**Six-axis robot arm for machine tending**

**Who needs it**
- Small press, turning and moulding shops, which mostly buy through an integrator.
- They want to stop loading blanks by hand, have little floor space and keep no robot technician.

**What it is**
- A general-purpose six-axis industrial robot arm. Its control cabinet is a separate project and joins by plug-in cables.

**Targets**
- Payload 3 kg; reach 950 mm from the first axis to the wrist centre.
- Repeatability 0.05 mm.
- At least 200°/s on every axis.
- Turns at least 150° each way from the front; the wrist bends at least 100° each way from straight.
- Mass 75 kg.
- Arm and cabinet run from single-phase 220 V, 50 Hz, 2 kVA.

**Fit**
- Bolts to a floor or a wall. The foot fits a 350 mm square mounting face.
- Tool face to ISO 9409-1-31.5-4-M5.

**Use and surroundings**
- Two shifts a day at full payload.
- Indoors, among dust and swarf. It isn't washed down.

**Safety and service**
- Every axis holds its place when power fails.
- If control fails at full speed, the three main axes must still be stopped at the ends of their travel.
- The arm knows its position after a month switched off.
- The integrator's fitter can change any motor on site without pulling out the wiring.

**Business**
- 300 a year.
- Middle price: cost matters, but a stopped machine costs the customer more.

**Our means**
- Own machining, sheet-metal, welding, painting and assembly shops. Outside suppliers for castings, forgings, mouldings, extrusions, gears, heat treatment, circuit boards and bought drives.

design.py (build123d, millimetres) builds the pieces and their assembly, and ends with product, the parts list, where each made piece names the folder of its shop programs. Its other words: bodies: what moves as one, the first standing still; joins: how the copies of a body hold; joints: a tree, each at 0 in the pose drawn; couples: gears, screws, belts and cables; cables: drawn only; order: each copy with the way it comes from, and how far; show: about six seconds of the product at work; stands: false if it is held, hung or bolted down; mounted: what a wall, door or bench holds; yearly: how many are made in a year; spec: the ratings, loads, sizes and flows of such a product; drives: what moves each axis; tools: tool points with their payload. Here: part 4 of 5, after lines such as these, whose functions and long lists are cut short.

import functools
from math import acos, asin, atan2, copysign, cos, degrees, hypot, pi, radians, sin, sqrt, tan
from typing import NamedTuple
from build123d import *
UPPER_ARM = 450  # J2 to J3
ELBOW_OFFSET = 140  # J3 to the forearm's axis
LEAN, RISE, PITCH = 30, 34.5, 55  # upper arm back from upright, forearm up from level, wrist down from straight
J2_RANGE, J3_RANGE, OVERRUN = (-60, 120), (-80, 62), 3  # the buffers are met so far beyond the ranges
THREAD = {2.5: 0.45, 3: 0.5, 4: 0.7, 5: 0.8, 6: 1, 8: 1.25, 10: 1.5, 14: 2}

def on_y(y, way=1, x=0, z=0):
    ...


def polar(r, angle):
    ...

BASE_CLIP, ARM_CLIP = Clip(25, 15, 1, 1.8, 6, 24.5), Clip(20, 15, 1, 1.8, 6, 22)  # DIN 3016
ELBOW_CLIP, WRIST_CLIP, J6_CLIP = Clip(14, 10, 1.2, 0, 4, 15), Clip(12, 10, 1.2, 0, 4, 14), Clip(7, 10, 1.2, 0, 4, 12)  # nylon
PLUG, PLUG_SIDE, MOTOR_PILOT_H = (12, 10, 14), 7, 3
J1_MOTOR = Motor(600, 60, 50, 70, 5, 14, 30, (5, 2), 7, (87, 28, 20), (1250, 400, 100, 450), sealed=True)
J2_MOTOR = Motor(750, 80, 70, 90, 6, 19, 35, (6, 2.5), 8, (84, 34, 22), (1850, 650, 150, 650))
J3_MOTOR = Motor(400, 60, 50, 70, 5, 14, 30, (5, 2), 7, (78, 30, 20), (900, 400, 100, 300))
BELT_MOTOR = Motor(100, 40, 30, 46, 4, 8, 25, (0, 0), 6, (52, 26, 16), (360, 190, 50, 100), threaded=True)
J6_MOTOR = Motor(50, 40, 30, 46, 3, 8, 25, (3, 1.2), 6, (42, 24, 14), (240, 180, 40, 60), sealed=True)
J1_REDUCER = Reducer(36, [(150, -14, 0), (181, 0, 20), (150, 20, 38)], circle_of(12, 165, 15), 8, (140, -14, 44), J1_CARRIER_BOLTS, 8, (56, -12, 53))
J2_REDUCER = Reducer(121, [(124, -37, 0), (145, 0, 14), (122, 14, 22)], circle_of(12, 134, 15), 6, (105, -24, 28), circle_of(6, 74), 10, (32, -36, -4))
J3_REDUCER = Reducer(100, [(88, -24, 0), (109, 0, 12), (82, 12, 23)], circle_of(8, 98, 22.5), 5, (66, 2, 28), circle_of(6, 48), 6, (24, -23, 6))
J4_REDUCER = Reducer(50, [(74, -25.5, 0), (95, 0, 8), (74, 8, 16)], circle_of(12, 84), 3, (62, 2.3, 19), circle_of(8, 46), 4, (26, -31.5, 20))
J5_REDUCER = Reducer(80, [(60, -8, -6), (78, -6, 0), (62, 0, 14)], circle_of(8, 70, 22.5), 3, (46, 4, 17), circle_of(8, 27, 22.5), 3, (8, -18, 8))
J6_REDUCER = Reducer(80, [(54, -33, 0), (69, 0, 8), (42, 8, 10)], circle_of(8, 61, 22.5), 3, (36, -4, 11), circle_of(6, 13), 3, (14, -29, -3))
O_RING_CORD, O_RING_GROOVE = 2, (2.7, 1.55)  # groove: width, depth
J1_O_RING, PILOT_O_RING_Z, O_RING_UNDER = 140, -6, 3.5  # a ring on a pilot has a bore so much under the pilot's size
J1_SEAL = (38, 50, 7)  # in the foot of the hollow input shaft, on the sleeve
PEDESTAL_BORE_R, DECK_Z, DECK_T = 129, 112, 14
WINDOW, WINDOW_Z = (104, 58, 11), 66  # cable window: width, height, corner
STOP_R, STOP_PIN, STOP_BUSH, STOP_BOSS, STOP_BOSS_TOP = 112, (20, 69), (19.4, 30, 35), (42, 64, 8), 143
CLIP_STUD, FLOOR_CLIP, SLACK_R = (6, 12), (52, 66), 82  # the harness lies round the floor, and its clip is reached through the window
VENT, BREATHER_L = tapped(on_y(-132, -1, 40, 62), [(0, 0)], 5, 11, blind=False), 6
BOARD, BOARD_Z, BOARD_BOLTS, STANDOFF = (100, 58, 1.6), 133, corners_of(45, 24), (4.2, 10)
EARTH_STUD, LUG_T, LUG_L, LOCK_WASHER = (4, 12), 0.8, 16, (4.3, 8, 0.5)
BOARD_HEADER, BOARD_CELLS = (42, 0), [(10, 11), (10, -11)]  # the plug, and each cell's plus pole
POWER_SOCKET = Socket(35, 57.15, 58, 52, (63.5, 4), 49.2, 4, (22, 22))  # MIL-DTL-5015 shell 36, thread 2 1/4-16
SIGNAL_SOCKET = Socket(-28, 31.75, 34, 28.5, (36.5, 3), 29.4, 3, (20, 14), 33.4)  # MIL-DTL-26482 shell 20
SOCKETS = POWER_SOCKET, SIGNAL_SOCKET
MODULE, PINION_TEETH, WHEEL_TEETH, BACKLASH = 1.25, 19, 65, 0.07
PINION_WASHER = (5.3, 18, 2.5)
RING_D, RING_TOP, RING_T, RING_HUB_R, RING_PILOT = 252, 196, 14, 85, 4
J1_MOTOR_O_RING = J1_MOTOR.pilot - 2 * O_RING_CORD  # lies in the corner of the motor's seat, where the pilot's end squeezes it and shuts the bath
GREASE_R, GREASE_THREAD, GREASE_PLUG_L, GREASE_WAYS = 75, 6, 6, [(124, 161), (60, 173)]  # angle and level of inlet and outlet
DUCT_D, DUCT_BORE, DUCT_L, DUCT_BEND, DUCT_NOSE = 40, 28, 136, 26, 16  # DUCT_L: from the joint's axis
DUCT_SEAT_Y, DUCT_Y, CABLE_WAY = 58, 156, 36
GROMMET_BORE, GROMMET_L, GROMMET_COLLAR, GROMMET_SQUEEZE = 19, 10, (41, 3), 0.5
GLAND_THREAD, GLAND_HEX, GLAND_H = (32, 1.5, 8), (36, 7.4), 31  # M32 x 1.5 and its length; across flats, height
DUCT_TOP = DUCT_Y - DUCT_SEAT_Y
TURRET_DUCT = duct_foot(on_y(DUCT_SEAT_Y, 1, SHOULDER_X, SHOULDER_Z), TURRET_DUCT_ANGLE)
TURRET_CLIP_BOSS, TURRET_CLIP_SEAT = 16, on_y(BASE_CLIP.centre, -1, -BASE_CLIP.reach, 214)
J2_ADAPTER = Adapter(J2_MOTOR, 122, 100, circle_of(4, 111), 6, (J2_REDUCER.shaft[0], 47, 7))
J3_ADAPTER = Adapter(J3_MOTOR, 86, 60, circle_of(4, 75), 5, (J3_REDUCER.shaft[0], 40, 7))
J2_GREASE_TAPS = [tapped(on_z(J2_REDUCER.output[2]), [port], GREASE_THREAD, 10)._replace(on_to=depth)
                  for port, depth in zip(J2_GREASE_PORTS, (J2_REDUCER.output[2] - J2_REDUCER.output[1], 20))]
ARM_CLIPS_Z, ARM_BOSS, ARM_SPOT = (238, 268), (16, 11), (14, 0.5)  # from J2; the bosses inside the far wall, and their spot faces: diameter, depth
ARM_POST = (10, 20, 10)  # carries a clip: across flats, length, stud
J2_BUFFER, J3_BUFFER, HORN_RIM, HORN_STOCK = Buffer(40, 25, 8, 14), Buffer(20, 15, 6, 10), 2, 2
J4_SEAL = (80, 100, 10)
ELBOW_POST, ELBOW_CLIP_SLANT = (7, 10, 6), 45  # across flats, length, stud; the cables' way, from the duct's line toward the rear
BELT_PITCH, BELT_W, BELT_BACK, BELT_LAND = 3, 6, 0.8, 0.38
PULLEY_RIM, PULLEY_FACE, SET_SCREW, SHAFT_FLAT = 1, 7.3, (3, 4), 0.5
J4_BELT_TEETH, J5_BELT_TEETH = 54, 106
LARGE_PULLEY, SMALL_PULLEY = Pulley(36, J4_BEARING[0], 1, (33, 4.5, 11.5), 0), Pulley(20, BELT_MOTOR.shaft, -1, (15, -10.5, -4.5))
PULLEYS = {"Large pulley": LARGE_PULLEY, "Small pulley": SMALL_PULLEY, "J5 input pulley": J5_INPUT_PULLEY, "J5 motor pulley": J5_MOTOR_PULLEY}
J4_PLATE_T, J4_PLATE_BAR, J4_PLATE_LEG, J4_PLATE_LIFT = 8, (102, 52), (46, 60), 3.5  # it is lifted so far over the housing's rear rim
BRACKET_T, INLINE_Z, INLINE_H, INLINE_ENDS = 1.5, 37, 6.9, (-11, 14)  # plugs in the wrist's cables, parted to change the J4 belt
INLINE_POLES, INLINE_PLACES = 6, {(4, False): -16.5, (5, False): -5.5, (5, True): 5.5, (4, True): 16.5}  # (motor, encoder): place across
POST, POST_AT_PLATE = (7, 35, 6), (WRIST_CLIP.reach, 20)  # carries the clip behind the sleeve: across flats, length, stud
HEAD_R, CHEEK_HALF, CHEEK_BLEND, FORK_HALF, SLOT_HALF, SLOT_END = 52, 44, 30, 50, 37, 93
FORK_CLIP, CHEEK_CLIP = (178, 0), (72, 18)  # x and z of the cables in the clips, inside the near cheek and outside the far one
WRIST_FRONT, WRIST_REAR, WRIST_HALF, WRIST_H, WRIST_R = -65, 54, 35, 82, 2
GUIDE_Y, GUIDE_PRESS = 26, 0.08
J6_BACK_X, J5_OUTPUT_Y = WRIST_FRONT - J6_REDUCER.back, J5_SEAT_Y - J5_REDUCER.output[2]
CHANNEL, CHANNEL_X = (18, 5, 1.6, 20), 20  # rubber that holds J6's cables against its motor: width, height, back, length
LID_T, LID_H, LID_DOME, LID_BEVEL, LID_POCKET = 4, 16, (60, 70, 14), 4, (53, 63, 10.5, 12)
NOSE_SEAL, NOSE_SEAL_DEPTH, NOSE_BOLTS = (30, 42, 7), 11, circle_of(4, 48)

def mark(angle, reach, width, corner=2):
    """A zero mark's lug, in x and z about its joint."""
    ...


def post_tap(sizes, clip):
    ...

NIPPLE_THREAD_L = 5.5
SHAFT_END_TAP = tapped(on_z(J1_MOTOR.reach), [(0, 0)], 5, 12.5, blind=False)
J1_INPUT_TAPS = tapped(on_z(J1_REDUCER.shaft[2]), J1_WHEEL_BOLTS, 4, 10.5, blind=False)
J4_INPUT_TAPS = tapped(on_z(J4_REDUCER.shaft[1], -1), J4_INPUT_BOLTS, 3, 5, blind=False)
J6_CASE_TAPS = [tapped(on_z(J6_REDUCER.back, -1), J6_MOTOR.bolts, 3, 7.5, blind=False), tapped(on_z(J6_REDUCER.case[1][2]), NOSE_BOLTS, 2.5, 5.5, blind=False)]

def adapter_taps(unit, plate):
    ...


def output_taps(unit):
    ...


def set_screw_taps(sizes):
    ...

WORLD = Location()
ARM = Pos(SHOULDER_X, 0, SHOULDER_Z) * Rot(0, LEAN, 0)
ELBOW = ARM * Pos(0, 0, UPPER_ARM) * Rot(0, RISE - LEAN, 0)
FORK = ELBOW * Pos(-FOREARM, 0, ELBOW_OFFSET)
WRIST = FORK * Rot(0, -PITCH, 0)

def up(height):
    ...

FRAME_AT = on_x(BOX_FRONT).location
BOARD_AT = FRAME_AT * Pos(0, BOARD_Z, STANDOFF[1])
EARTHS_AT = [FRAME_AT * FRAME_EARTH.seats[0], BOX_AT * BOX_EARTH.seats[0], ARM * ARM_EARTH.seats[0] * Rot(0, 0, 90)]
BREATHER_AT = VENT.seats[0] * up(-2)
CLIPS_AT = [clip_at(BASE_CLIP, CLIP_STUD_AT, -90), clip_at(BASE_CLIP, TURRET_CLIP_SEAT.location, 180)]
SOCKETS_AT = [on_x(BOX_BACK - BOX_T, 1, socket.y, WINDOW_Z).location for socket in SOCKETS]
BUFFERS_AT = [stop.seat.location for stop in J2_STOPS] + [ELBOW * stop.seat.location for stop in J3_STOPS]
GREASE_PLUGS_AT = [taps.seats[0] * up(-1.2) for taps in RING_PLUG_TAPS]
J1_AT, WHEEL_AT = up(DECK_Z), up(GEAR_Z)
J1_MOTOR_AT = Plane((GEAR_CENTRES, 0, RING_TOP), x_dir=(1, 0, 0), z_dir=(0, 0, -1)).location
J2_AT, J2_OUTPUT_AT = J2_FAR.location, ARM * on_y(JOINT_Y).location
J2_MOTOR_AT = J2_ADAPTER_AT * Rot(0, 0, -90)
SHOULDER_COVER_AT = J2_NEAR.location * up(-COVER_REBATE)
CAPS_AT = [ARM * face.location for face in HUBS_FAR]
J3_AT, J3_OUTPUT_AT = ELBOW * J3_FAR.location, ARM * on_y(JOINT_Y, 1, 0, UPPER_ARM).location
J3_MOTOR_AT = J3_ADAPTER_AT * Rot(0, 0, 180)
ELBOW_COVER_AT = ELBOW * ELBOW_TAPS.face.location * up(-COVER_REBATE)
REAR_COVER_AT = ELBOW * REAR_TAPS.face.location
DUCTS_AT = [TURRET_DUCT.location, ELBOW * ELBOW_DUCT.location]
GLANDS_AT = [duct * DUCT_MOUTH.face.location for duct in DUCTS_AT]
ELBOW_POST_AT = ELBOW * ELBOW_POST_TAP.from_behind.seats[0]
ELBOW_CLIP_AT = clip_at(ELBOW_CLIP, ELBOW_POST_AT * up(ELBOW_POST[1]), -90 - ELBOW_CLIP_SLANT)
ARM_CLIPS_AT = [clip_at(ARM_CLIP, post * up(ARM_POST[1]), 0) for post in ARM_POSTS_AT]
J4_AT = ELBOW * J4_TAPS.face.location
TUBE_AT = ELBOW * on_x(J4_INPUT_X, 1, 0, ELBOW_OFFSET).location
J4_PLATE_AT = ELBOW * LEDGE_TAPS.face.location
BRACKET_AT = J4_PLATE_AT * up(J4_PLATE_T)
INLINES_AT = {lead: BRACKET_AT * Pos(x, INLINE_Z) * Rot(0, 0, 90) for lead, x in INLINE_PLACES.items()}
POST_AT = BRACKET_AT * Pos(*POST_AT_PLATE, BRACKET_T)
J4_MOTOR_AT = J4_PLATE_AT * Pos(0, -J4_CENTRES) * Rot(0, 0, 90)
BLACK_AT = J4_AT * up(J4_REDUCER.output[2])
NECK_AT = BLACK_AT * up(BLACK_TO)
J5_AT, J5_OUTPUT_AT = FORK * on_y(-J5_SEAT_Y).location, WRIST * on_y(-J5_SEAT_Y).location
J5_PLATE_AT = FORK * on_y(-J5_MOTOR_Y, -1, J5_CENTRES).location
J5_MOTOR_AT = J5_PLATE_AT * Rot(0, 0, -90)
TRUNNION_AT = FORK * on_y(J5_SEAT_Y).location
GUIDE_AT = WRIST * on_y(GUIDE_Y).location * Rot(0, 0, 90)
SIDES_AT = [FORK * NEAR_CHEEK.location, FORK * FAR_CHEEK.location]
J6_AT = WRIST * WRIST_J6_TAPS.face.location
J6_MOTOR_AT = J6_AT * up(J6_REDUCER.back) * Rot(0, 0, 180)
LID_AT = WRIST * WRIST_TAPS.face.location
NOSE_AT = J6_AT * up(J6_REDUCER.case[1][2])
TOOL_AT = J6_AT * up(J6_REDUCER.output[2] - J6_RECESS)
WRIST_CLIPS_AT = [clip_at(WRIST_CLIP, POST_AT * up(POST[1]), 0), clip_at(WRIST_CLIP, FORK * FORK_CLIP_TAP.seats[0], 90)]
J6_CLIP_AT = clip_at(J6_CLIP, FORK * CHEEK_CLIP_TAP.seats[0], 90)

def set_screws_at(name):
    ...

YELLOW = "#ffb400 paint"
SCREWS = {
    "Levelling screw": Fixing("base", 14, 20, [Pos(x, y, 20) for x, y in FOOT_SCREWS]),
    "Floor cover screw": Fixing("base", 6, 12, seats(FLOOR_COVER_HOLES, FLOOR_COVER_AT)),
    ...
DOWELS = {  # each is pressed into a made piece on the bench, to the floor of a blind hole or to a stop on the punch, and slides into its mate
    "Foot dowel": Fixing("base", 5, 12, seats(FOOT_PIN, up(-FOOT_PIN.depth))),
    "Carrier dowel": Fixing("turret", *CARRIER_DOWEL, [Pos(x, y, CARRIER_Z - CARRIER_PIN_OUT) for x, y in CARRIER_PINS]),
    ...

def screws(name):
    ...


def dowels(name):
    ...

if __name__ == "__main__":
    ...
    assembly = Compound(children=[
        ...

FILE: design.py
        *screws("Turret duct screw"),  # Turret duct screw
        *screws("J2 adapter screw"),  # J2 adapter screw
        *screws("J2 motor screw"),  # J2 motor screw
        *screws("J2 case screw"),  # J2 case screw
        *screws("Shoulder cover screw"),  # Shoulder cover screw
        *screws("J2 output screw"),  # J2 output screw
        *screws("J3 output screw"),  # J3 output screw
        *screws("Arm earth screw"),  # Arm earth screw
        *screws("Arm clip screw"),  # Arm clip screw
        *screws("J2 grease screw"),  # J2 grease screw
        *screws("Hub cap screw"),  # Hub cap screw
        *screws("J3 adapter screw"),  # J3 adapter screw
        *screws("J3 motor screw"),  # J3 motor screw
        *screws("J3 case screw"),  # J3 case screw
        *screws("Elbow duct screw"),  # Elbow duct screw
        *screws("Post clip screw"),  # Post clip screw
        *screws("Elbow cover screw"),  # Elbow cover screw
        *screws("Accessory screw"),  # Accessory screw
        *screws("J4 case screw"),  # J4 case screw
        *screws("J4 motor screw"),  # J4 motor screw
        *screws("J4 plate screw"),  # J4 plate screw
        *screws("Rear cover screw"),  # Rear cover screw
        *screws("Drive tube screw"),  # Drive tube screw
        *screws("J4 output screw"),  # J4 output screw
        *screws("Neck screw"),  # Neck screw
        *screws("Fork screw"),  # Fork screw
        *screws("J5 case screw"),  # J5 case screw
        *screws("J5 motor screw"),  # J5 motor screw
        *screws("J5 plate screw"),  # J5 plate screw
        *screws("Trunnion screw"),  # Trunnion screw
        *screws("Fork clip screw"),  # Fork clip screw
        *screws("Side cover screw"),  # Side cover screw
        *screws("J5 output screw"),  # J5 output screw
        *screws("J6 case screw"),  # J6 case screw
        *screws("J6 motor screw"),  # J6 motor screw
        *screws("Wrist cover screw"),  # Wrist cover screw
        *screws("Nose screw"),  # Nose screw
        *screws("Flange screw"),  # Flange screw
        *dowels("Foot dowel"),  # Foot dowel
        *dowels("Carrier dowel"),  # Carrier dowel
        *dowels("Turret dowel"),  # Turret dowel
        *dowels("Arm dowel"),  # Arm dowel
        *dowels("Neck dowel"),  # Neck dowel
        *dowels("Flange dowel"),  # Flange dowel
    ])


# ================================================================ the product
def point(frame, x=0, y=0, z=0):
    return [round(v, 3) for v in (frame * Pos(x, y, z)).position]


def way(frame, x=0, y=0, z=1):
    return [round(v, 6) for v in ((frame * Pos(x, y, z)).position - frame.position).normalized()]


def every(name, count=None):
    return [f"{name}-{k + 1}" for k in range(count or len({**SCREWS, **DOWELS}[name].places))]


def threads(*patterns):
    return [{"male": False, "d": holes.d, "pitch": THREAD[holes.d], "from": point(seat), "to": point(seat, z=-holes.depth)} for holes in patterns for seat in holes.seats]


def made(folder, material, finish):
    return {"folder": folder, "material": material, "finish": finish}


def bought(name, material, finish, grams, *taps):
    return {"bought": name, "material": material, "finish": finish, "grams": grams, **({"threads": threads(*taps)} if taps else {})}


def motor_pieces(title, motor):
    seal = "oil seal, " * motor.sealed
    name = f"AC servo motor {motor.watts} W, 220 V, 3000 rpm (5000 at most), {motor.frame} frame, with {seal}24 V brake, thermal protector and 17-bit absolute encoder"
    stator, brake, encoder, rotor = motor.grams
    flange = [motor.holes._replace(d=motor.screw)] * motor.threaded
    return {f"{title} stator": bought(name, "aluminium", "black paint", stator, *flange), f"{title} brake": bought(name, "steel", "dark grey paint", brake),
            f"{title} encoder": bought(name, "PA6-GF30", "#a02020 plastic", encoder),
            f"{title} rotor": bought(name, "steel", "bright steel", rotor, *[SHAFT_END_TAP] * (motor is J1_MOTOR))}


def reducer_pieces(joint, unit, name, grams, case_taps=(), input_taps=(), output="output", finish="grey steel", ports=()):
    return {f"{joint} reducer case": bought(name, "alloy steel", finish, grams[0], *case_taps),
            f"{joint} reducer {output}": bought(name, "bearing steel", "bright steel", grams[1], output_taps(unit), *ports),
            f"{joint} reducer input": bought(name, "alloy steel", "bright steel", grams[2], *input_taps)}


def pulley_piece(name, grams):
    sizes = PULLEYS[name]
    title = f"timing pulley HTD 3M, {sizes.teeth} teeth, {BELT_W} mm belt, bore {sizes.bore}, one flange, " + ("with hub" if sizes.hub else "no hub")
    return {name: bought(title, "aluminium 6061", "aluminium", grams, *set_screw_taps(sizes))}


def with_stud(piece, size, length, pitch=None):
    stud = {"male": True, "d": size, "pitch": pitch or THREAD[size], "from": [0, 0, 0], "to": [0, 0, -length]}
    return {**piece, "threads": [*piece.get("threads", []), stud]}


def buffer_piece(buffer, grams):
    name = f"stop buffer {buffer.d} x {buffer.height}, polyurethane 90 Shore A on a steel base, stud M{buffer.screw}"
    return with_stud(bought(name, "rubber", "black rubber", grams), buffer.screw, buffer.stud)


def clip_pieces(title, clip, grams):
    name = f"retaining clip DIN 3016, {clip.d} x {clip.width}, with rubber profile, for M{clip.screw}"
    return {f"{title} band": bought(name, "steel", "zinc steel", grams[0]), f"{title} liner": bought(name, "rubber", "black rubber", grams[1])}


def nylon_clip_piece(clip, grams):
    return {**bought(f"nylon P-clip {clip.d} mm, {clip.width} wide, M{clip.screw}, black", "pa6", "black plastic", grams), "flexible": True}


def belt_piece(teeth, grams):
    return {**bought(f"timing belt round-tooth 3 mm, {BELT_W} wide, endless, {teeth * BELT_PITCH} long, {teeth} teeth", "rubber", "black rubber", grams), "flexible": True}


def post_piece(sizes, clip, grams):
    return with_stud(bought(f"hexagon standoff M{clip.screw} x {sizes[1]}, male and female", "steel", "zinc steel", grams, post_tap(sizes, clip)), clip.screw, sizes[2])


def seal_piece(sizes, grams, compound="nbr"):
    return bought("rotary shaft seal {} x {} x {}, type A, {}".format(*sizes, compound), "rubber", "black rubber", grams)


# The foundry delivers the aluminium castings solution treated and aged to T6
CAST, BAR, STEEL, SHEET = "aluminium A356", "aluminium 6061-T6", "steel C45", "steel DC01"
PIECES = {
    "Foot plate": made("foot_plate", BAR, YELLOW),
    "Floor cover": made("floor_cover", SHEET, "zinc steel"),
    "Pedestal": made("pedestal", "ductile iron", YELLOW),  # EN-GJS-500-7; the foundry tests the stop's boss by ultrasound
    "Stop pin": made("stop_pin", "mild steel S235", "blackened steel"),
    "J1 index": made("j1_index", STEEL, "blackened steel"),
    "Box gasket": made("box_gasket", "foam", "black rubber"),  # closed-cell EPDM with a sticky back
    "Box frame": made("box_frame", SHEET, "zinc steel"),
    "Connector box": made("connector_box", SHEET, YELLOW),
    "Battery board": made("battery_board", "FR4", "green"),
    "J1 wheel": made("j1_wheel", "case-hardening steel 16MnCr5", "bright steel"),
    "J1 pinion": made("j1_pinion", "case-hardening steel 16MnCr5", "bright steel"),
    "J1 ring": made("j1_ring", CAST, "aluminium"),
    "J1 sleeve": made("j1_sleeve", STEEL, "blackened steel"),
    "Turret": made("turret", CAST, YELLOW),
    "Shoulder cover": made("shoulder_cover", CAST, YELLOW),
    "J2 adapter": made("j2_adapter", BAR, "aluminium"),
    "Upper arm": made("upper_arm", CAST, YELLOW),
    "Hub cap": made("hub_cap", BAR, YELLOW),
    "Cable duct": made("cable_duct", CAST, YELLOW),
    "Elbow housing": made("elbow_housing", CAST, YELLOW),
    "Elbow cover": made("elbow_cover", CAST, YELLOW),
    "Rear cover": made("rear_cover", CAST, YELLOW),
    "J3 adapter": made("j3_adapter", BAR, "aluminium"),
    "J4 drive tube": made("j4_drive_tube", STEEL, "blackened steel"),
    "J4 motor plate": made("j4_motor_plate", BAR, "aluminium"),
    "Plug bracket": made("plug_bracket", SHEET, "zinc steel"),
    "Black ring": made("black_ring", BAR, "#2a2a2c"),  # hard anodised black
    "J4 sleeve": made("j4_sleeve", BAR, "aluminium"),
    "Neck": made("neck", BAR, YELLOW),
    "Fork": made("fork", CAST, YELLOW),
    "Side cover": made("side_cover", CAST, YELLOW),
    "J5 motor plate": made("j5_motor_plate", BAR, "aluminium"),
    "J5 trunnion": made("j5_trunnion", STEEL, "blackened steel"),
    "Wrist body": made("wrist_body", BAR, YELLOW),
    "Cable guide": made("cable_guide", "acetal (POM)", "black plastic"),
    "Wrist cover": made("wrist_cover", BAR, YELLOW),
    "Nose": made("nose", STEEL, "blackened steel"),
    "Tool flange": made("tool_flange", STEEL, "blackened steel"),
    **motor_pieces("J1 motor", J1_MOTOR), **motor_pieces("J2 motor", J2_MOTOR), **motor_pieces("J3 motor", J3_MOTOR),
    **motor_pieces("Belt motor", BELT_MOTOR), **motor_pieces("J6 motor", J6_MOTOR),
    **reducer_pieces("J1", J1_REDUCER, "cycloidal reducer, hollow unit 27, 36 to 1, 265 N m, with main bearings, lip seal and a seal seat in its input", (2000, 5850, 600), (), [J1_INPUT_TAPS], "carrier"),
    **reducer_pieces("J2", J2_REDUCER, "cycloidal reducer, unit 20, 121 to 1, 167 N m, with main bearings, lip seal, two grease ports and a ground seal land on its input", (2000, 2550, 150),
                     [adapter_taps(J2_REDUCER, J2_ADAPTER)], ports=J2_GREASE_TAPS),
    **reducer_pieces("J3", J3_REDUCER, "strain wave reducer, unit 25, 100 to 1, 67 N m, with crossed roller bearing, lip seal and a ground seal land on its input", (1000, 520, 80), [adapter_taps(J3_REDUCER, J3_ADAPTER)]),
    **reducer_pieces("J4", J4_REDUCER, "strain wave reducer with hollow input shaft, size 20, 50 to 1, 25 N m, with crossed roller bearing", (938, 276, 120), (), [J4_INPUT_TAPS]),
    **reducer_pieces("J5", J5_REDUCER, "strain wave reducer, flat unit 17 with input shaft, 80 to 1, 16 N m, with crossed roller bearing", (380, 140, 10)),
    **reducer_pieces("J6", J6_REDUCER, "strain wave reducer, unit 14, 80 to 1, 7.8 N m, with crossed roller bearing", (420, 100, 25), J6_CASE_TAPS, finish=YELLOW),
    **pulley_piece("Small pulley", 6), **pulley_piece("Large pulley", 16), **pulley_piece("J5 input pulley", 7.5), **pulley_piece("J5 motor pulley", 9),
    "Set screw": {"bought": "ISO4026 M{}x{}".format(*SET_SCREW)}, "Grease plug": {"bought": f"ISO4026 M{GREASE_THREAD}x{GREASE_PLUG_L}"},
    "Grease nipple": with_stud(bought(f"straight cone-head nipple M{GREASE_THREAD} for a grease gun, with ball valve", "zinc steel", "zinc steel", 3.1), GREASE_THREAD, NIPPLE_THREAD_L),
    "Stop bush": bought("buffer bush {} x {} x {}, polyurethane 90 Shore A".format(*STOP_BUSH), "rubber", "black rubber", 16),
    "J2 buffer": buffer_piece(J2_BUFFER, 60), "J3 buffer": buffer_piece(J3_BUFFER, 11),
    "J1 carrier washer": {"bought": "ISO7089 M8"}, "J2 output washer": {"bought": "ISO7089 M10"}, "J3 output washer": {"bought": "ISO7089 M6"},
    "J4 belt": belt_piece(J4_BELT_TEETH, 2.2), "J5 belt": belt_piece(J5_BELT_TEETH, 4.2),
    "J4 bearing inner ring": {"bought": "BEARING 6805-2RS"}, "J4 bearing outer ring": {"bought": "BEARING 6805-2RS"},
    "J5 bearing inner ring": {"bought": "BEARING 6805-2RS"}, "J5 bearing outer ring": {"bought": "BEARING 6805-2RS"},
    "J1 seal": seal_piece(J1_SEAL, 11), "J4 seal": seal_piece(J4_SEAL, 62), "Nose seal": seal_piece(NOSE_SEAL, 9),
    "J2 input seal": seal_piece(J2_ADAPTER.seal, 13, "fkm"), "J3 input seal": seal_piece(J3_ADAPTER.seal, 11, "fkm"),
    "J1 O-ring": {"bought": f"ORING {J1_O_RING}x{O_RING_CORD}"}, "J1 motor O-ring": {"bought": f"ORING {J1_MOTOR_O_RING}x{O_RING_CORD}"},
    "J2 O-ring": {"bought": f"ORING {J2_REDUCER.body - O_RING_UNDER}x{O_RING_CORD}"}, "J2 adapter O-ring": {"bought": f"ORING {J2_ADAPTER.spigot - O_RING_UNDER}x{O_RING_CORD}"},
    "J3 O-ring": {"bought": f"ORING {J3_REDUCER.body - O_RING_UNDER}x{O_RING_CORD}"}, "J3 adapter O-ring": {"bought": f"ORING {J3_ADAPTER.spigot - O_RING_UNDER}x{O_RING_CORD}"},
    "Grommet": bought(f"split cable grommet for a {CABLE_WAY} mm hole and a {GROMMET_BORE} mm bundle, nbr", "rubber", "black rubber", 13),
    "Cable gland": with_stud(bought("split cable gland M32 x 1.5 for cables with plugs, with a clamping insert for a 20 mm bundle in its braid, nylon", "pa6", "black plastic", 28),
                             GLAND_THREAD[0], GLAND_THREAD[2], GLAND_THREAD[1]),
    "Dust plug": bought("blanking plug for a 4 mm hole, nbr", "rubber", "black rubber", 0.2),
    "Breather": with_stud(bought(f"flush breather plug M{VENT.d} x {BREATHER_L}, sintered, with hexagon socket", "steel", "black steel", 0.6), VENT.d, BREATHER_L),
    "Power socket": bought("flange socket for rear mounting, shell 36, insert 36-7: 7 pins size 12 of 23 A and 40 size 16 of 13 A, 500 V", "aluminium", "#4a5040 paint", 170,
                           POWER_SOCKET.taps),
    "Signal socket": bought("bayonet flange socket for rear mounting, shell 20, 41 pins, shielded, 600 V, 7.5 A", "aluminium", "#4a5040 paint", 55, SIGNAL_SOCKET.taps),
    "Wrist power plug": bought(f"latching panel plug with its mate, 3 mm pitch, {INLINE_POLES} poles, 600 V, 5 A", "pa6", "black plastic", 2),
    "Wrist signal plug": bought(f"latching panel plug with its mate, {INLINE_POLES} poles in a metal shroud that carries the shield, 30 V, 1 A", "pa6", "tin", 3),
    **clip_pieces("Clip", BASE_CLIP, (15, 3)), **clip_pieces("Arm clip", ARM_CLIP, (13, 2.5)),
    "Elbow clip": nylon_clip_piece(ELBOW_CLIP, 1.1), "Wrist clip": nylon_clip_piece(WRIST_CLIP, 0.95), "J6 clip": nylon_clip_piece(J6_CLIP, 0.7),
    "Clip post": post_piece(POST, WRIST_CLIP, 11), "Arm clip post": post_piece(ARM_POST, ARM_CLIP, 13), "Elbow clip post": post_piece(ELBOW_POST, ELBOW_CLIP, 3.2),
    "Cable channel": bought(f"rubber channel strip {CHANNEL[0]} x {CHANNEL[1]}, epdm, cut {CHANNEL[3]} long", "rubber", "black rubber", 1.6),
    "Clip stud": {"bought": "STUD M{}x{}".format(*CLIP_STUD)}, "Clip nut": {"bought": f"ISO7040 M{CLIP_STUD[0]}"},
    "Frame washer": {"bought": "ISO7089 M5"}, "Frame nut": {"bought": "CLINCH M5"},
    "Standoff": {"bought": f"STANDOFF M3x{STANDOFF[1]}"},
    "Pinion washer": bought("shaft end washer {} x {} x {}, hardened".format(*PINION_WASHER), "steel C45", "black steel", 4.5),
    "Earth stud": {"bought": "STUD M{}x{}".format(*EARTH_STUD)}, "Earth nut": {"bought": f"ISO4032 M{EARTH_STUD[0]}"},
    "Earth lock washer": bought("serrated lock washer DIN 6798 A, M4", "spring steel", "zinc steel", 0.15),
    "Earth lug": bought("ring terminal M4 for 1.5 mm2, tinned", "copper", "tin", 1),
    # Class 12.9, button heads 10.9. All screws and set screws but the levelling, earthing and grease port screws have a dry locking patch, which also seals the grease plugs
    **{name: {"bought": f"{f.standard} M{f.size}x{f.length}", "finish": f.finish} for name, f in SCREWS.items()},
    **{name: {"bought": f"ISO2338 {f.size}x{f.length}"} for name, f in DOWELS.items()},
}


def motor_case(title, k=1):
    return [f"{title} {part}-{k}" for part in ("stator", "brake", "encoder")]


def whole_motor(title, k=1):
    return motor_case(title, k) + [f"{title} rotor-{k}"]


def whole_reducer(joint, output="output"):
    return [f"{joint} reducer {part}-1" for part in ("case", output, "input")]

def whole_pulley(name):
    k = list(PULLEYS).index(name)
    return [f"{name}-1", f"Set screw-{2 * k + 1}", f"Set screw-{2 * k + 2}"]


def whole_clip(title, k=1):
    return [f"{title} band-{k}", f"{title} liner-{k}"]


def whole_duct(k):
    return [f"{part}-{k}" for part in ("Cable duct", "Grommet", "Cable gland")]


def whole_adapter(joint):
    return [f"{joint} {part}-1" for part in ("adapter", "adapter O-ring", "input seal")]


INLINE_COPIES = [*every("Wrist power plug", 2), *every("Wrist signal plug", 2)]
BODIES = {
    "base": ["Foot plate-1", "Pedestal-1"],
    "turret": ["Turret-1", "J1 reducer carrier-1", "J1 O-ring-1", "J1 ring-1", "J1 sleeve-1", "J1 motor O-ring-1", *motor_case("J1 motor"), "J1 index-1", *every("J2 buffer", 2), *whole_duct(1),
               "Grease nipple-1", *every("Grease plug", 2), *every("J1 carrier washer", 6), *whole_clip("Clip", 2), "Clip nut-2",
               "Shoulder cover-1", "J2 reducer case-1", "J2 O-ring-1", *whole_adapter("J2"), *motor_case("J2 motor")],
    "upper arm": ["Upper arm-1", "J2 reducer output-1", "J3 reducer output-1", *every("Hub cap", 2), *every("J2 output washer", 6), *every("J3 output washer", 6),
                  "Grease nipple-2", *every("Arm clip post", 2), *whole_clip("Arm clip"), *whole_clip("Arm clip", 2), "Earth lock washer-3", "Earth lug-3"],
    "elbow": ["Elbow housing-1", "Elbow cover-1", "Rear cover-1", "J3 reducer case-1", "J3 O-ring-1", *whole_adapter("J3"), *motor_case("J3 motor"),
              "J4 reducer case-1", "J4 motor plate-1", "J4 bearing outer ring-1", *motor_case("Belt motor"), "J4 belt-1", "J4 seal-1",
              "Plug bracket-1", *INLINE_COPIES, "Clip post-1", "Wrist clip-1", "Elbow clip post-1", "Elbow clip-1", *every("J3 buffer", 2), *whole_duct(2)],
    "forearm": ["Fork-1", "J4 reducer output-1", "Black ring-1", "J4 sleeve-1", "Neck-1", *every("Side cover", 2), "J5 reducer case-1", "J5 motor plate-1",
                *motor_case("Belt motor", 2), "J5 belt-1", "J5 trunnion-1", "J5 bearing inner ring-1", "Wrist clip-2", "J6 clip-1", "Dust plug-1"],
    "wrist": ["Wrist body-1", "J5 reducer output-1", "J5 bearing outer ring-1", "Wrist cover-1", "J6 reducer case-1", *motor_case("J6 motor"), "Nose-1", "Nose seal-1",
              "Cable channel-1", "Cable guide-1"],
    "flange": ["Tool flange-1", "J6 reducer output-1"],
    "J1 input": ["J1 reducer input-1", "J1 wheel-1", "J1 seal-1"],
    "J1 rotor": ["J1 motor rotor-1", "J1 pinion-1", "Pinion washer-1"],
    "J2 rotor": ["J2 motor rotor-1", "J2 reducer input-1"],
    "J3 rotor": ["J3 motor rotor-1", "J3 reducer input-1"],
    "J4 input": ["J4 reducer input-1", "J4 drive tube-1", "J4 bearing inner ring-1", *whole_pulley("Large pulley")],
    "J4 rotor": ["Belt motor rotor-1", *whole_pulley("Small pulley")],
    "J5 input": ["J5 reducer input-1", *whole_pulley("J5 input pulley")],
    "J5 rotor": ["Belt motor rotor-2", *whole_pulley("J5 motor pulley")],
    "J6 rotor": ["J6 motor rotor-1", "J6 reducer input-1"],
}
for fixing_name, fixing in {**SCREWS, **DOWELS}.items():
    BODIES[fixing.body] += every(fixing_name)


def hinge(name, on, moves, frame, sense=1, limits=None, pose=0):
    """limits count from the arm's home position, where this joint's angle in the design is pose."""
    joint = {"name": name, "type": "hinge", "on": on, "moves": moves, "at": point(frame), "axis": way(frame, z=sense)}
    return {**joint, "range": [limit - pose for limit in limits]} if limits else joint


# The controller keeps these ranges. J1, J2 and J3 have buffered stops beyond them; J4, J5 and J6 have none.
JOINTS = [
    hinge("J1", "base", "turret", J1_AT, 1, (-165, 165)),
    hinge("J2", "turret", "upper arm", J2_AT, -1, J2_RANGE, -LEAN),
    hinge("J3", "upper arm", "elbow", J3_AT, -1, J3_RANGE, LEAN - RISE),
    hinge("J4", "elbow", "forearm", J4_AT, 1, (-140, 175)),
    hinge("J5", "forearm", "wrist", FORK * on_y(0).location, -1, (-115, 120), PITCH),
    hinge("J6", "wrist", "flange", J6_AT, 1, (-360, 360)),
    hinge("J1 input", "turret", "J1 input", J1_AT), hinge("J1 rotor", "turret", "J1 rotor", J1_MOTOR_AT, -1),
    hinge("J2 rotor", "turret", "J2 rotor", J2_MOTOR_AT, -1), hinge("J3 rotor", "elbow", "J3 rotor", J3_MOTOR_AT, -1),
    hinge("J4 input", "elbow", "J4 input", J4_AT), hinge("J4 rotor", "elbow", "J4 rotor", J4_MOTOR_AT, -1),
    hinge("J5 input", "forearm", "J5 input", J5_AT, -1), hinge("J5 rotor", "forearm", "J5 rotor", J5_MOTOR_AT),
    hinge("J6 rotor", "wrist", "J6 rotor", J6_MOTOR_AT),
]


def geared(follows, joint, ratio, output="output"):
    return {"follows": follows, "drive": joint, "ratio": ratio, "between": [f"{joint} reducer input-1", f"{joint} reducer {output}-1"], "unit": True}


# J1's ratio counts from the carrier, on which its motor rides.
COUPLES = [
    geared("J1 input", "J1", J1_REDUCER.ratio, "carrier"),
    {"follows": "J1 rotor", "drive": "J1 input", "ratio": -WHEEL_TEETH / PINION_TEETH, "between": ["J1 pinion-1", "J1 wheel-1"]},
    geared("J2 rotor", "J2", J2_REDUCER.ratio),
    geared("J3 rotor", "J3", J3_REDUCER.ratio),
    geared("J4 input", "J4", -J4_REDUCER.ratio),
    {"follows": "J4 rotor", "drive": "J4 input", "between": ["Small pulley-1", "Large pulley-1"], "belt": "J4 belt-1"},
    geared("J5 input", "J5", -J5_REDUCER.ratio),
    {"follows": "J5 rotor", "drive": "J5 input", "between": ["J5 motor pulley-1", "J5 input pulley-1"], "belt": "J5 belt-1"},
    geared("J6 rotor", "J6", -J6_REDUCER.ratio),
]


def drive(joint, title, k, motor, ratio, efficiency, rated, peak):
    """The lower of what the motor gives through its gearing and what the reducer allows. A motor's peak is three times its rating."""
    torque = motor.watts / (3000 * pi / 30) * ratio * efficiency
    return {"joint": joint, "by": [f"{title} stator-{k}", f"{title} rotor-{k}"], "rated": round(min(torque, rated), 1), "peak": round(min(3 * torque, peak), 1),
            "speed": 225, "brake": True}


DRIVES = [
    drive("J1", "J1 motor", 1, J1_MOTOR, J1_REDUCER.ratio * WHEEL_TEETH / PINION_TEETH, 0.8, 265, 660),
    drive("J2", "J2 motor", 1, J2_MOTOR, J2_REDUCER.ratio, 0.8, 167, 412),
    drive("J3", "J3 motor", 1, J3_MOTOR, J3_REDUCER.ratio, 0.7, 67, 157),
    drive("J4", "Belt motor", 1, BELT_MOTOR, J4_REDUCER.ratio * LARGE_PULLEY.teeth / SMALL_PULLEY.teeth, 0.65, 25, 56),
    drive("J5", "Belt motor", 2, BELT_MOTOR, J5_REDUCER.ratio, 0.65, 16, 37),
    drive("J6", "J6 motor", 1, J6_MOTOR, J6_REDUCER.ratio, 0.7, 7.8, 23),
]


# ---------------------------------------------------------------- harness
class Corner(NamedTuple):
    body: str
    at: Vector
    radius: float = 0


def corner(body, frame, x, y, z, radius=0):
    return Corner(body, Vector(point(frame, x, y, z)), radius)


def lane(trunk, side):
    """The corners of one cable that keeps its place in a bundle. side: from the bundle's middle, on the first run."""
    corners = [trunk[0]._replace(at=trunk[0].at + side)]
    for before, here, after in zip(trunk, trunk[1:], trunk[2:]):
        a, b = (here.at - before.at).normalized(), (after.at - here.at).normalized()
        mitre = side - a * (side.dot(a + b) / a.dot(a + b))
        corners.append(Corner(here.body, here.at + mitre, here.radius - side.dot((b - a * a.dot(b)).normalized())))
        side = mitre - b * mitre.dot(b)
    return corners + [trunk[-1]._replace(at=trunk[-1].at + side)]


def cable(d, finish, corners):
    """Straight runs and round bends through the corners."""
    def mark(body, at, heading):
        return [body, [round(v, 2) for v in at], [round(v, 4) for v in heading]]

    runs = [(b.at - a.at).normalized() for a, b in zip(corners, corners[1:])]
    through = [mark(corners[0].body, corners[0].at, runs[0])]
    for here, a, b in zip(corners[1:], runs, runs[1:]):
        back = here.radius * tan(radians(a.get_angle(b)) / 2)
        through += [mark(here.body, here.at - a * back, a), mark(here.body, here.at + b * back, b)] if back > 0.5 else [mark(here.body, here.at, a)]
    return {"d": d, "finish": finish, "through": through + [mark(corners[-1].body, corners[-1].at, runs[-1])]}


def into_plug(body, frame, motor, encoder, side, lead, radius):
    """The last corner, and the end on one face of a motor's plug."""
    face = motor.plug(encoder) + Vector(*[s * size / 2 for s, size in zip(side, PLUG)])
    return [corner(body, frame, *(face + Vector(side) * lead), radius), corner(body, frame, *face)]


class Lead(NamedTuple):
    """One cable from the sockets."""

    d: float
    place: tuple  # x, y in the bundle that rises through J1
    turn: float | None = None  # its angle in the arm's bundle; None in the middle

    @property
    def bend(self):
        return 3 * self.d


# Keys: the motor, counted from 0, and whether it is the encoder's cable.
LEADS = {(0, False): Lead(7.5, (-1.3, -8.6)), (0, True): Lead(5.5, (-6.2, 6.2)), (1, False): Lead(7.5, (5.9, -6.4)), (1, True): Lead(5.5, (9.6, -1)),
         (2, False): Lead(6.5, (-0.6, 3.5)), (2, True): Lead(5.5, (-2.5, -2.2), 296), (3, False): Lead(5.5, (-7.2, -5.9), 249), (3, True): Lead(5.5, (-1.7, 9.5), 153),
         (4, False): Lead(5.5, (-7.1, 0.8), 201), (4, True): Lead(5.5, (3.7, 8.8), 105), (5, False): Lead(5.5, (7.2, 4.5), 58), (5, True): Lead(5.5, (4.2, -0.1), 10)}
ARM_EARTH_LEAD, LANE_R = Lead(3, (1.6, -3.4), 333), 6.8
THIN, BEND, BASE_BEND, ROLL_BEND = 5, 15, 33, 18.6  # J5's cables, and the bends of one of them and of the bundles
J6_LEAD, J6_BEND = 3.5, 10.5  # from the elbow on, J6's cables have thin-walled cores
FLOOR_Z, ARM_LANE_Y = CLIPS_AT[0].position.Z + BASE_CLIP.centre, ARM_CLIPS_AT[0].position.Y + ARM_CLIP.centre
# The bundle is gripped only at the clips, glands and grommets.
# From J1's sleeve, one loose turn round the floor takes J1's travel, and pays out when the turret is lifted.
# Between the floor's clip and the window lies a hairpin, which pays out when the box is drawn off.
SLACK = [corner("base", WORLD, 0, 0, DECK_Z),
         *[corner("base", WORLD, x, y, FLOOR_Z, BASE_BEND)
           for x, y in ((0, 0), (-92, -12), (-62, -SLACK_R - 4), (40, -SLACK_R - 16), (102, -30), (96, FLOOR_CLIP[1]), (FLOOR_CLIP[0] - 20, FLOOR_CLIP[1]), (-10, 86), (-80, 86))],
         *[corner("base", WORLD, x, 32, 80, BASE_BEND) for x in (-80, 62)], corner("base", WORLD, 116, 12, WINDOW_Z)]
# From each gland to its clip on the arm the bundle bends in the air, and doesn't twist: 301 long at J2 and 242 at J3, with a radius of 73 at the ends of their ranges.
J2_LOOP = [corner("turret", DUCTS_AT[0], -DUCT_L - 50, 0, DUCT_TOP, 92), corner("upper arm", ARM, 0, ARM_LANE_Y, ARM_CLIPS_Z[0] - 40, 200)]
J3_LOOP = [corner("upper arm", ARM, 0, ARM_LANE_Y, ARM_CLIPS_Z[1] + 35, 120), corner("upper arm", ARM, 17, ARM_LANE_Y, UPPER_ARM - 50, 150),
           corner("elbow", DUCTS_AT[1], 38 - DUCT_L, 0, DUCT_TOP, 100)]
TRUNK = [corner("turret", WORLD, TURRET_DUCT.origin.X, 0, RING_TOP), corner("turret", DUCTS_AT[0], 0, 0, -DUCT_SEAT_Y, DUCT_BEND),
         corner("turret", DUCTS_AT[0], 0, 0, DUCT_TOP, DUCT_BEND), *J2_LOOP, *J3_LOOP,
         corner("elbow", DUCTS_AT[1], 0, 0, DUCT_TOP, DUCT_BEND), corner("elbow", DUCTS_AT[1], 0, 0, -28)]
SHEATH = [corner("turret", GLANDS_AT[0], 0, 0, GLAND_H - 5), *J2_LOOP, *J3_LOOP, corner("elbow", GLANDS_AT[1], 0, 0, GLAND_H - 5)]
# The wrist's cables lie two by two in the elbow's clip. Each: its side across the clip, its side from the wall, and how far it rises beyond the clip.
ELBOW_LANES = {(4, False): (1, 1, 17), (4, True): (-1, 1, 24), (5, False): (-1, -1, 31), (5, True): (1, -1, 17)}
# Two turns lie loose in the neck, and wind and unwind with J4. Each corner: x from the wrist centre, radius, angle.
COIL = [(300, 0, 0), (286, 16, 75), (268, 26, 120), *[(260 - 3 * k, 28, 180 + 60 * k) for k in range(13)]]
ROLL_X = (ELBOW.inverse() * WRIST_CLIPS_AT[0] * up(WRIST_CLIP.centre)).position.X
ROLL_TRUNK = [corner("elbow", ELBOW, ROLL_X, 0, ELBOW_OFFSET + INLINE_Z), corner("elbow", ELBOW, ROLL_X, 0, ELBOW_OFFSET, ROLL_BEND),
              *[corner("forearm", FORK, x, *polar(r, angle), ROLL_BEND) for x, r, angle in COIL],
              *[corner("forearm", FORK, FORK_CLIP[0] + dx, WRIST_CLIP.centre - SLOT_HALF, FORK_CLIP[1], ROLL_BEND) for dx in (12, -7)]]
# Under the far side cover J6's two cables lie on each other in a flat spiral, 340 long from the guide's slot to the clip. It opens and closes with J5 like a clock spring:
# wound up at +120 it needs 315, and unwound at -115 the cover has room for 370. Each corner: along the slot, across it, bend.
SPIRAL = [(0, 0, J6_BEND + J6_LEAD / 2), (23, 0, J6_BEND), (23, 21, J6_BEND), (-20, 21, 20), (-20, -21, 21), (29.5, -21, 24), (29.5, 28.5, 22), (-27, 28.5, 27), (-27, -29, 29)]
SPIRAL_Y = FORK_HALF + J6_CLIP.centre
J6_TRUNK = [corner("wrist", GUIDE_AT, 0, 0, 0),
            *[corner("wrist" if k < 3 else "forearm", GUIDE_AT, x, y, SPIRAL_Y - GUIDE_Y - 0.5, bend) for k, (x, y, bend) in enumerate(SPIRAL)],
            *[corner("forearm", FORK, *at) for at in ((34, SPIRAL_Y - 0.5, CHEEK_CLIP[1] - 5, 40), (CHEEK_CLIP[0] - 14, SPIRAL_Y, CHEEK_CLIP[1], 30), (CHEEK_CLIP[0] + 12, SPIRAL_Y, CHEEK_CLIP[1], BEND),
                                                      (104, 54, 26, BEND), (130, 54, 26, BEND), (158, -5, 26, BEND), (162, -30, 0, 0))]]


def from_socket(lead, encoder):
    """From one of the socket's pins, round the hairpin, through the floor's clip and round the floor, up through the sleeve and the turret's clip."""
    first, *rest = lane(SLACK, Vector(*lead.place))[:0:-1]
    _, y, z = first.at - SLACK[-1].at
    spread = 1.2 if encoder else 2.2
    pin = corner("base", SOCKETS_AT[encoder], y * spread, z * spread, -SOCKETS[encoder].lengths[0])
    return [pin, Corner("base", pin.at - Vector(26, 0, 0), lead.bend), first._replace(radius=lead.bend), *rest,
            corner("turret", WORLD, *lead.place, TURRET_CLIP_SEAT.origin.Z + 6, lead.bend)]


def to_turret(k, encoder):
    return from_socket(LEADS[k, encoder], encoder)


def to_j1(k, encoder):
    """J1's cables make a turn on the near side of the drum, which pays out when the turret is lifted."""
    (*run, clip), bend = to_turret(k, encoder), LEADS[k, encoder].bend
    level = 244 + 10 * encoder
    below, plug = into_plug("turret", J1_MOTOR_AT, J1_MOTOR, encoder, (0, 0, 1), 70 + 28 * encoder, bend)
    turn = [corner("turret", WORLD, *at, bend) for at in ((clip.at.X, clip.at.Y, level), (-52, -38, level), (-28, -76, level - 16), (14, -70 - 8 * encoder, below.at.Z))]
    return [*run, *turn, below, plug]


def to_j2(k, encoder):
    (*run, clip), bend = to_turret(k, encoder), LEADS[k, encoder].bend
    return [*run, clip._replace(at=clip.at + Vector(0, 0, 8 + 20 * encoder)), *into_plug("turret", J2_MOTOR_AT, J2_MOTOR, encoder, (0, 0, 1), 50 + 28 * encoder, bend)]


def in_arm(lead):
    return lane(TRUNK, Vector(*polar(LANE_R, lead.turn)) if lead.turn is not None else Vector(0, 0, 0))[1:]


def to_elbow(k, encoder):
    """Up to the bend behind the elbow's grommet; and that corner's place in the elbow."""
    *rest, end = in_arm(LEADS[k, encoder])
    x, y, z = (ELBOW.inverse() * Pos(end.at)).position
    y -= 0 if LEADS[k, encoder].turn is not None else 6
    return to_turret(k, encoder) + rest + [corner("elbow", ELBOW, x, y, z, LEADS[k, encoder].bend)], x, y


def to_j3(k, encoder):
    (run, x, y), bend = to_elbow(k, encoder), LEADS[k, encoder].bend
    return run + [corner("elbow", ELBOW, x + 24, y, 75 - 4 * encoder, bend), *into_plug("elbow", J3_MOTOR_AT, J3_MOTOR, encoder, (0, 0, 1), 45 + 25 * encoder, bend)]


def to_j4(k, encoder):
    """A hairpin under the motor, away from the drive tube, lets the plugs come out of the rear opening with the motor."""
    (run, x, y), bend = to_elbow(k, encoder), LEADS[k, encoder].bend
    below, plug = into_plug("elbow", J4_MOTOR_AT, BELT_MOTOR, encoder, (-1, 0, 0), 24 + 24 * encoder, bend)
    _, near, level = (ELBOW.inverse() * Pos(below.at)).position
    return run + [*[corner("elbow", ELBOW, *at, bend) for at in ((x, y, level), (34, y, level), (34, near, level))], below, plug]


def at_inline_plug(k, encoder, z, radius=0):
    return corner("elbow", INLINES_AT[k, encoder], 0, 0, z, radius)


def to_inline_plug(k, encoder):
    """Up the far wall through the elbow's clip, and along under the roof, clear of the drive tube."""
    (*run, end), lead, (across, out, rise) = to_elbow(k, encoder)[0], LEADS[k, encoder], ELBOW_LANES[k, encoder]
    x, y, _ = (ELBOW_CLIP_AT.inverse() * Pos(end.at)).position
    lane_x, lane_z = across * lead.d / 2, ELBOW_CLIP.centre + out * lead.d / 2
    riser = [corner("elbow", ELBOW_CLIP_AT, *at, lane_z, lead.bend) for at in ((x, y), (lane_x, 0), (lane_x, rise))]
    return run + riser + [at_inline_plug(k, encoder, INLINE_ENDS[0] - 16, lead.bend), at_inline_plug(k, encoder, INLINE_ENDS[0])]


def to_forearm(k, encoder):
    first, *rest, end = lane(ROLL_TRUNK, Vector(way(ELBOW, -1 if k == 4 else 1, 1 if encoder else -1, 0)) * THIN / sqrt(2))
    return [at_inline_plug(k, encoder, INLINE_ENDS[1]), at_inline_plug(k, encoder, INLINE_ENDS[1] + 5, BEND), first._replace(radius=BEND), *rest, end._replace(radius=BEND)]


def to_j5(encoder):
    return to_forearm(4, encoder) + into_plug("forearm", J5_MOTOR_AT, BELT_MOTOR, encoder, (0, 0, 1), 46 + 21 * encoder, BEND)


def to_j6(encoder):
    z, plug = J6_LEAD / 2 * (1 if encoder else -1), J6_MOTOR.plug(encoder)
    slot_y, dome = J6_MOTOR.frame / 2 + J6_LEAD / 2, WRIST_REAR + LID_POCKET[3] - 3
    first, *spiral = lane(J6_TRUNK, Vector(way(WRIST)) * z)[:0:-1]
    return to_forearm(5, encoder)[:-1] + [first._replace(radius=BEND), *spiral, *[corner("wrist", WRIST, x, slot_y, z, J6_BEND) for x in (0, dome)],
                                          *into_plug("wrist", J6_MOTOR_AT, J6_MOTOR, encoder, (0, 0, -1), dome - J6_BACK_X + plug.Z - PLUG[2] / 2, J6_BEND)]


def into_lug(body, lug_at, lead):
    return [corner(body, lug_at, 0, LUG_L + height, 2.7, ARM_EARTH_LEAD.bend) for height in (lead, 0)]


def earth_lead(angle, lug_at, *through):
    """From a pin of the power socket, through corners in the box, down into a lug."""
    bend = ARM_EARTH_LEAD.bend
    start = [corner("base", SOCKETS_AT[0], *polar(22, angle), -POWER_SOCKET.lengths[0] - depth, bend) for depth in (0, 12)]
    return cable(ARM_EARTH_LEAD.d, EARTH, start + [corner("base", WORLD, *at, bend) for at in through] + into_lug("base", lug_at, 22))


def to_upper_arm():
    """The earth lead leaves the bundle between the arm's two clips."""
    *run, last = in_arm(ARM_EARTH_LEAD)[:4]
    x, y, _ = (ARM.inverse() * Pos(last.at)).position
    return from_socket(ARM_EARTH_LEAD, False) + run + [last, corner("upper arm", ARM, x, y, sum(ARM_CLIPS_Z) / 2, ARM_EARTH_LEAD.bend), *into_lug("upper arm", EARTHS_AT[2], 9)]


# Rails. The cabinet holds the 16 A breaker, the drives, the fused 24 V supply, the brake relays and the two-channel stop circuit that cuts drives and brakes:
#   220 V three-phase from six drives, through the power socket, one orange cable a motor (U, V, W, earth, two brake wires):
#     J1 600 W, 3.8 A, 11.4 A peak, 0.75 kW drive; J2 750 W, 4.5 A, 13.5 A peak, 0.75 kW drive; both 0.75 mm2, with their phases on six of the 23 A pins.
#     J3 400 W, 2.6 A, 7.8 A peak, 0.4 kW drive, 0.5 mm2; J4 and J5 100 W, 1.1 A, 3.3 A peak; J6 50 W, 0.7 A, 2.1 A peak; 0.2 kW drives, 0.25 mm2, and 0.14 in J6's thin cable.
#     The peaks last 0.3 s. The other 30 wires have a 13 A pin each.
#   24 V for the brakes, one relay output each, in the same cables: 0.45 A at J2, 0.35 A at J1 and J3, 0.3 A at J4 to J6.
#   5 V, 0.1 A an encoder, from its drive, through the signal socket, one green shielded cable a motor: supply, data and battery pairs of 0.14 mm2.
#     The encoder reports its motor's thermal protector, and its capacitor keeps the count while a plug is parted. The wrist's signal plugs carry the shields on.
#   3.6 V, 0.1 mA an encoder, from the battery board, where each cell has a fuse and a diode; its grey lead joins the six battery pairs at the signal socket.
#   Earth, 1.5 mm2: from the seventh 23 A pin to a stud in the frame, and from two 13 A pins to a stud in the box and to a screw in the upper arm.
#     Each motor earths the link that it sits in.
# From the window to the elbow the cables run in a braided sleeve, which fills the clips. It is drawn where it lies in the open
# The leads between the box and its frame have a turn in the box's top, so that the box comes 150 away and can be laid down.
POWER, SIGNAL, EARTH = "#e06010 rubber", "#207040 rubber", "#80a020 rubber"
ROUTES = [to_j1, to_j2, to_j3, to_j4, to_inline_plug, to_inline_plug]
CABLES = [
    *[cable(LEADS[k, encoder].d, finish, route(k, encoder)) for k, route in enumerate(ROUTES) for encoder, finish in ((False, POWER), (True, SIGNAL))],
    cable(THIN, POWER, to_j5(False)), cable(THIN, SIGNAL, to_j5(True)), cable(J6_LEAD, POWER, to_j6(False)), cable(J6_LEAD, SIGNAL, to_j6(True)),
    cable(4, "grey rubber", [corner("base", BOARD_AT, *BOARD_HEADER, BOARD[2]), corner("base", BOARD_AT, *BOARD_HEADER, 44, 12),
                             *[corner("base", WORLD, 192, y, z, 12) for y, z in ((42, 162), (-62, 162), (-40, 118), (SIGNAL_SOCKET.y, 100))],
                             corner("base", SOCKETS_AT[1], 0, SIGNAL_SOCKET.rear / 2, -10)]),
    earth_lead(80, EARTHS_AT[0], (176, 56, 158), (176, -48, 158), (172, -59, 104)),
    earth_lead(125, EARTHS_AT[1], (172, 20, 112), (184, -50, 112)),
    cable(ARM_EARTH_LEAD.d, EARTH, to_upper_arm()),
    cable(ARM_CLIP.d, "black fabric", SHEATH),
]


# ---------------------------------------------------------------- order of assembly
def put(copies, frame=WORLD, sense=1, travel=40):
    """They come along the frame's z."""
    return {"put": [copies] if isinstance(copies, str) else copies, "from": way(frame, z=sense), "travel": travel}


def fasten(name, part=slice(None)):
    fixing = {**SCREWS, **DOWELS}[name]
    return put(every(name)[part], fixing.places[part][0], 1, fixing.length + 2)


def fasten_from_the_side(name, axis, in_the_open=()):
    """Screws that stand under an overhang come in toward the axis, and then along it; a ratchet or an angled key tightens them."""
    fixing, steps = SCREWS[name], []
    for k, (copy, place) in enumerate(zip(every(name), fixing.places)):
        x, y, _ = (axis.inverse() * place).position
        sideways = {"put": [copy], "path": [[v * (fixing.length + 1) for v in way(place)], [v * 90 for v in way(axis, x, y, 0)]]}
        steps.append(put(copy, place) if k in in_the_open else sideways)
    return steps


def group(name, first, *steps):
    return {"group": name, "steps": [{"put": [first] if isinstance(first, str) else first}, *steps]}


def pulley_on(name, frame):
    wheel, *set_screws = whole_pulley(name)
    return [put(wheel, frame), *[put(copy, place, travel=14) for copy, place in zip(set_screws, set_screws_at(name))]]


def duct_on(k, screws_of_foot):
    duct, grommet, gland = whole_duct(k + 1)
    return [put(grommet, DUCTS_AT[k]), put(duct, DUCTS_AT[k]), fasten(screws_of_foot), put(gland, GLANDS_AT[k], travel=12)]


def clipped(k):
    return [put(whole_clip("Clip", k + 1), CLIPS_AT[k], travel=14), put(f"Clip nut-{k + 1}", CLIPS_AT[k], travel=14)]


def laid_on(copy):
    """An O-ring is stretched into its groove."""
    return {"put": [copy], "in_place": "opened"}


def coaxial_drive(joint, frame):
    adapter, ring, seal = whole_adapter(joint)
    return group(f"{joint} drive", whole_reducer(joint), laid_on(f"{joint} O-ring-1"),
                 group(f"{joint} adapter", adapter, laid_on(ring), put(seal, frame, travel=12)), put(f"@{joint} adapter", frame, -1), fasten(f"{joint} adapter screw"),
                 put(whole_motor(f"{joint} motor"), frame, -1), fasten(f"{joint} motor screw"))


def earthed(k, parts=("lock washer", "lug", "nut")):
    return [put(f"Earth {part}-{k + 1}", EARTHS_AT[k], travel=14) for part in parts]


FIRST, SECOND = slice(0, 1), slice(1, 2)
# The J1 motor is changed by lifting the turret 180 off its ring, with the harness in place; every other motor, both belts and the cells lie behind a cover.
# The harness is made up and tested on the bench with all its plugs, which pass every way one at a time. It is drawn in from the window as each joint is built,
# before that joint's clip, split grommet and gland are closed. The J4 motor and the plug bracket are wired outside the elbow's rear, and then slide in.
# The wrist's four cables go through the J4 sleeve with their small plugs first.
ORDER = [
    {"put": ["Foot plate-1"]}, fasten("Levelling screw"), fasten("Foot dowel"),
    group("floor", "Floor cover-1", put("Clip stud-1", sense=-1, travel=14), *clipped(0)), put("@floor"), fasten("Floor cover screw"),
    put("Pedestal-1", travel=50), fasten("Pedestal screw"), fasten("Bonding screw"), put("Breather-1", BREATHER_AT, travel=12),
    group("J1 reducer", whole_reducer("J1", "carrier"), put("J1 seal-1", sense=-1)), put("@J1 reducer", travel=110), fasten("J1 case screw"),
    put("Stop pin-1"), put("Stop bush-1", travel=50), put("J1 O-ring-1"), put("J1 wheel-1"), fasten("J1 wheel screw"),
    group("J1 ring", "J1 ring-1", *[put(copy, at, travel=10) for copy, at in zip(every("Grease plug", 2), GREASE_PLUGS_AT)],
          put("Carrier dowel-1", sense=-1), put("J1 sleeve-1", travel=115), fasten("Turret dowel"), put("Grease nipple-1"), fasten("Grease port screw")),
    put("@J1 ring", travel=120), put(every("J1 carrier washer", 6)), fasten("J1 carrier screw"), put("J1 motor O-ring-1"),
    group("J1 motor", whole_motor("J1 motor"), put("J1 pinion-1", J1_MOTOR_AT), put("Pinion washer-1", J1_MOTOR_AT), fasten("Pinion screw")),
    put("@J1 motor", travel=50), fasten("J1 motor screw"),
    group("turret", "Turret-1", put("J1 index-1", sense=-1), fasten("Index screw"), fasten("Turret clip screw"), *clipped(1)), put("@turret", travel=160),
    *fasten_from_the_side("Turret screw", WORLD, in_the_open=(0, 2, 3, 4, 8, 9, 10)),
    *[put(copy, at, travel=16) for copy, at in zip(every("J2 buffer", 2), BUFFERS_AT)],
    coaxial_drive("J2", J2_AT), put("@J2 drive", J2_AT, travel=210), fasten("J2 case screw"),
    put("Grease nipple-2", J2_AT), fasten("J2 grease screw"),
    group("upper arm", "Upper arm-1", put(every("Arm dowel"), J2_AT, -1)), put("@upper arm", J2_AT, travel=60), put(every("J2 output washer", 6), J2_AT), fasten("J2 output screw"),
    put("Hub cap-1", CAPS_AT[0]), fasten("Hub cap screw", slice(0, 4)), *duct_on(0, "Turret duct screw"),
    put(every("Arm clip post", 2), J2_AT, travel=14), *[put(whole_clip("Arm clip", k), J2_AT) for k in (1, 2)], fasten("Arm clip screw"),
    *earthed(2, ("lock washer", "lug")), fasten("Arm earth screw"),
    group("elbow", "Elbow housing-1",
          coaxial_drive("J3", J3_AT), put("@J3 drive", J3_AT, travel=180), fasten("J3 case screw"),
          *[put(copy, at, travel=12) for copy, at in zip(every("J3 buffer", 2), BUFFERS_AT[2:])],
          group("J4 reducer", whole_reducer("J4"), put("J4 drive tube-1", TUBE_AT), fasten("Drive tube screw")),
          put("@J4 reducer", J4_AT, travel=210), fasten("J4 case screw"),
          put("J4 seal-1", J4_AT), fasten("Accessory screw")),
    put("@elbow", J3_AT, -1, 60), put(every("J3 output washer", 6), J3_AT), fasten("J3 output screw"),
    put("Hub cap-2", CAPS_AT[1]), fasten("Hub cap screw", slice(4, 8)), *duct_on(1, "Elbow duct screw"),
    *[{"put": [copy], "path": [[v * out for v in way(ELBOW_POST_AT)], [v * 120 for v in way(J4_PLATE_AT)]]}
      for copy, out in (("Elbow clip post-1", 18), ("Elbow clip-1", 2), ("Post clip screw-2", 10))],
    group("J4 motor", "J4 motor plate-1", put(whole_motor("Belt motor"), J4_PLATE_AT, -1), fasten("J4 motor screw"), *pulley_on("Small pulley", J4_PLATE_AT)),
    {"put": ["@J4 motor"], "path": [[v * J4_PLATE_LIFT for v in way(ELBOW)], [v * 130 for v in way(J4_PLATE_AT)]]},
    put(["J4 bearing inner ring-1", "J4 bearing outer ring-1"], J4_PLATE_AT),
    group("plugs", "Plug bracket-1", put(INLINE_COPIES, BRACKET_AT, -1)), put("@plugs", BRACKET_AT), fasten("J4 plate screw"),
    put("J4 belt-1", J4_PLATE_AT), *pulley_on("Large pulley", J4_PLATE_AT), put("Clip post-1", POST_AT, travel=12),
    group("black ring", "Black ring-1", put("J4 sleeve-1", BLACK_AT, -1), fasten("Neck dowel", FIRST)), put("@black ring", BLACK_AT, travel=240), fasten("J4 output screw"),
    put("Wrist clip-1", POST_AT), fasten("Post clip screw", FIRST), put("Neck-1", NECK_AT), *fasten_from_the_side("Neck screw", NECK_AT),
    group("fork", "Fork-1", fasten("Neck dowel", SECOND),
          {"put": ["Wrist clip-2"], "path": [[v * 20 for v in way(WRIST_CLIPS_AT[1])], [v * 60 for v in way(FORK, 1, 0, 0)]]}, fasten("Fork clip screw", FIRST),
          {"put": ["Wrist body-1"], "from": way(FORK, -1, 0, 0), "travel": 150},
          put(whole_reducer("J5"), J5_AT, -1), fasten("J5 case screw"), put(every("J5 output screw"), TRUNNION_AT, travel=90),
          put("Cable guide-1", TRUNNION_AT), put(["J5 bearing inner ring-1", "J5 bearing outer ring-1"], TRUNNION_AT), put("J5 trunnion-1", TRUNNION_AT), fasten("Trunnion screw"),
          put("Dust plug-1", TRUNNION_AT), put("J6 clip-1", J6_CLIP_AT), fasten("Fork clip screw", SECOND),
          group("J5 motor", "J5 motor plate-1", put(whole_motor("Belt motor", 2), J5_PLATE_AT, -1), fasten("J5 motor screw")),
          put("@J5 motor", J5_PLATE_AT, travel=120), fasten("J5 plate screw"),
          *pulley_on("J5 input pulley", J5_PLATE_AT), put("J5 belt-1", J5_PLATE_AT), *pulley_on("J5 motor pulley", J5_PLATE_AT),
          put(whole_reducer("J6"), J6_AT, travel=50), fasten("J6 case screw"), put(whole_motor("J6 motor"), J6_AT, -1, 130), fasten("J6 motor screw"),
          put("Cable channel-1", LID_AT, travel=45),
          group("nose", "Nose-1", put("Nose seal-1", NOSE_AT, -1)), put("@nose", NOSE_AT), fasten("Nose screw"),
          group("tool flange", "Tool flange-1", fasten("Flange dowel")), put("@tool flange", TOOL_AT), fasten("Flange screw")),
    put("@fork", NECK_AT), *fasten_from_the_side("Fork screw", NECK_AT),
    put("Wrist cover-1", LID_AT, travel=20), fasten("Wrist cover screw"),
    put("Side cover-1", SIDES_AT[0]), fasten("Side cover screw", slice(0, 5)), put("Side cover-2", SIDES_AT[1]), fasten("Side cover screw", slice(5, 10)),

    put("Rear cover-1", REAR_COVER_AT), fasten("Rear cover screw"), put("Elbow cover-1", ELBOW_COVER_AT), fasten("Elbow cover screw"),
    put("Shoulder cover-1", SHOULDER_COVER_AT), fasten("Shoulder cover screw"),
    put("Box gasket-1", FRAME_AT), put(every("Frame washer", 4), FRAME_AT),
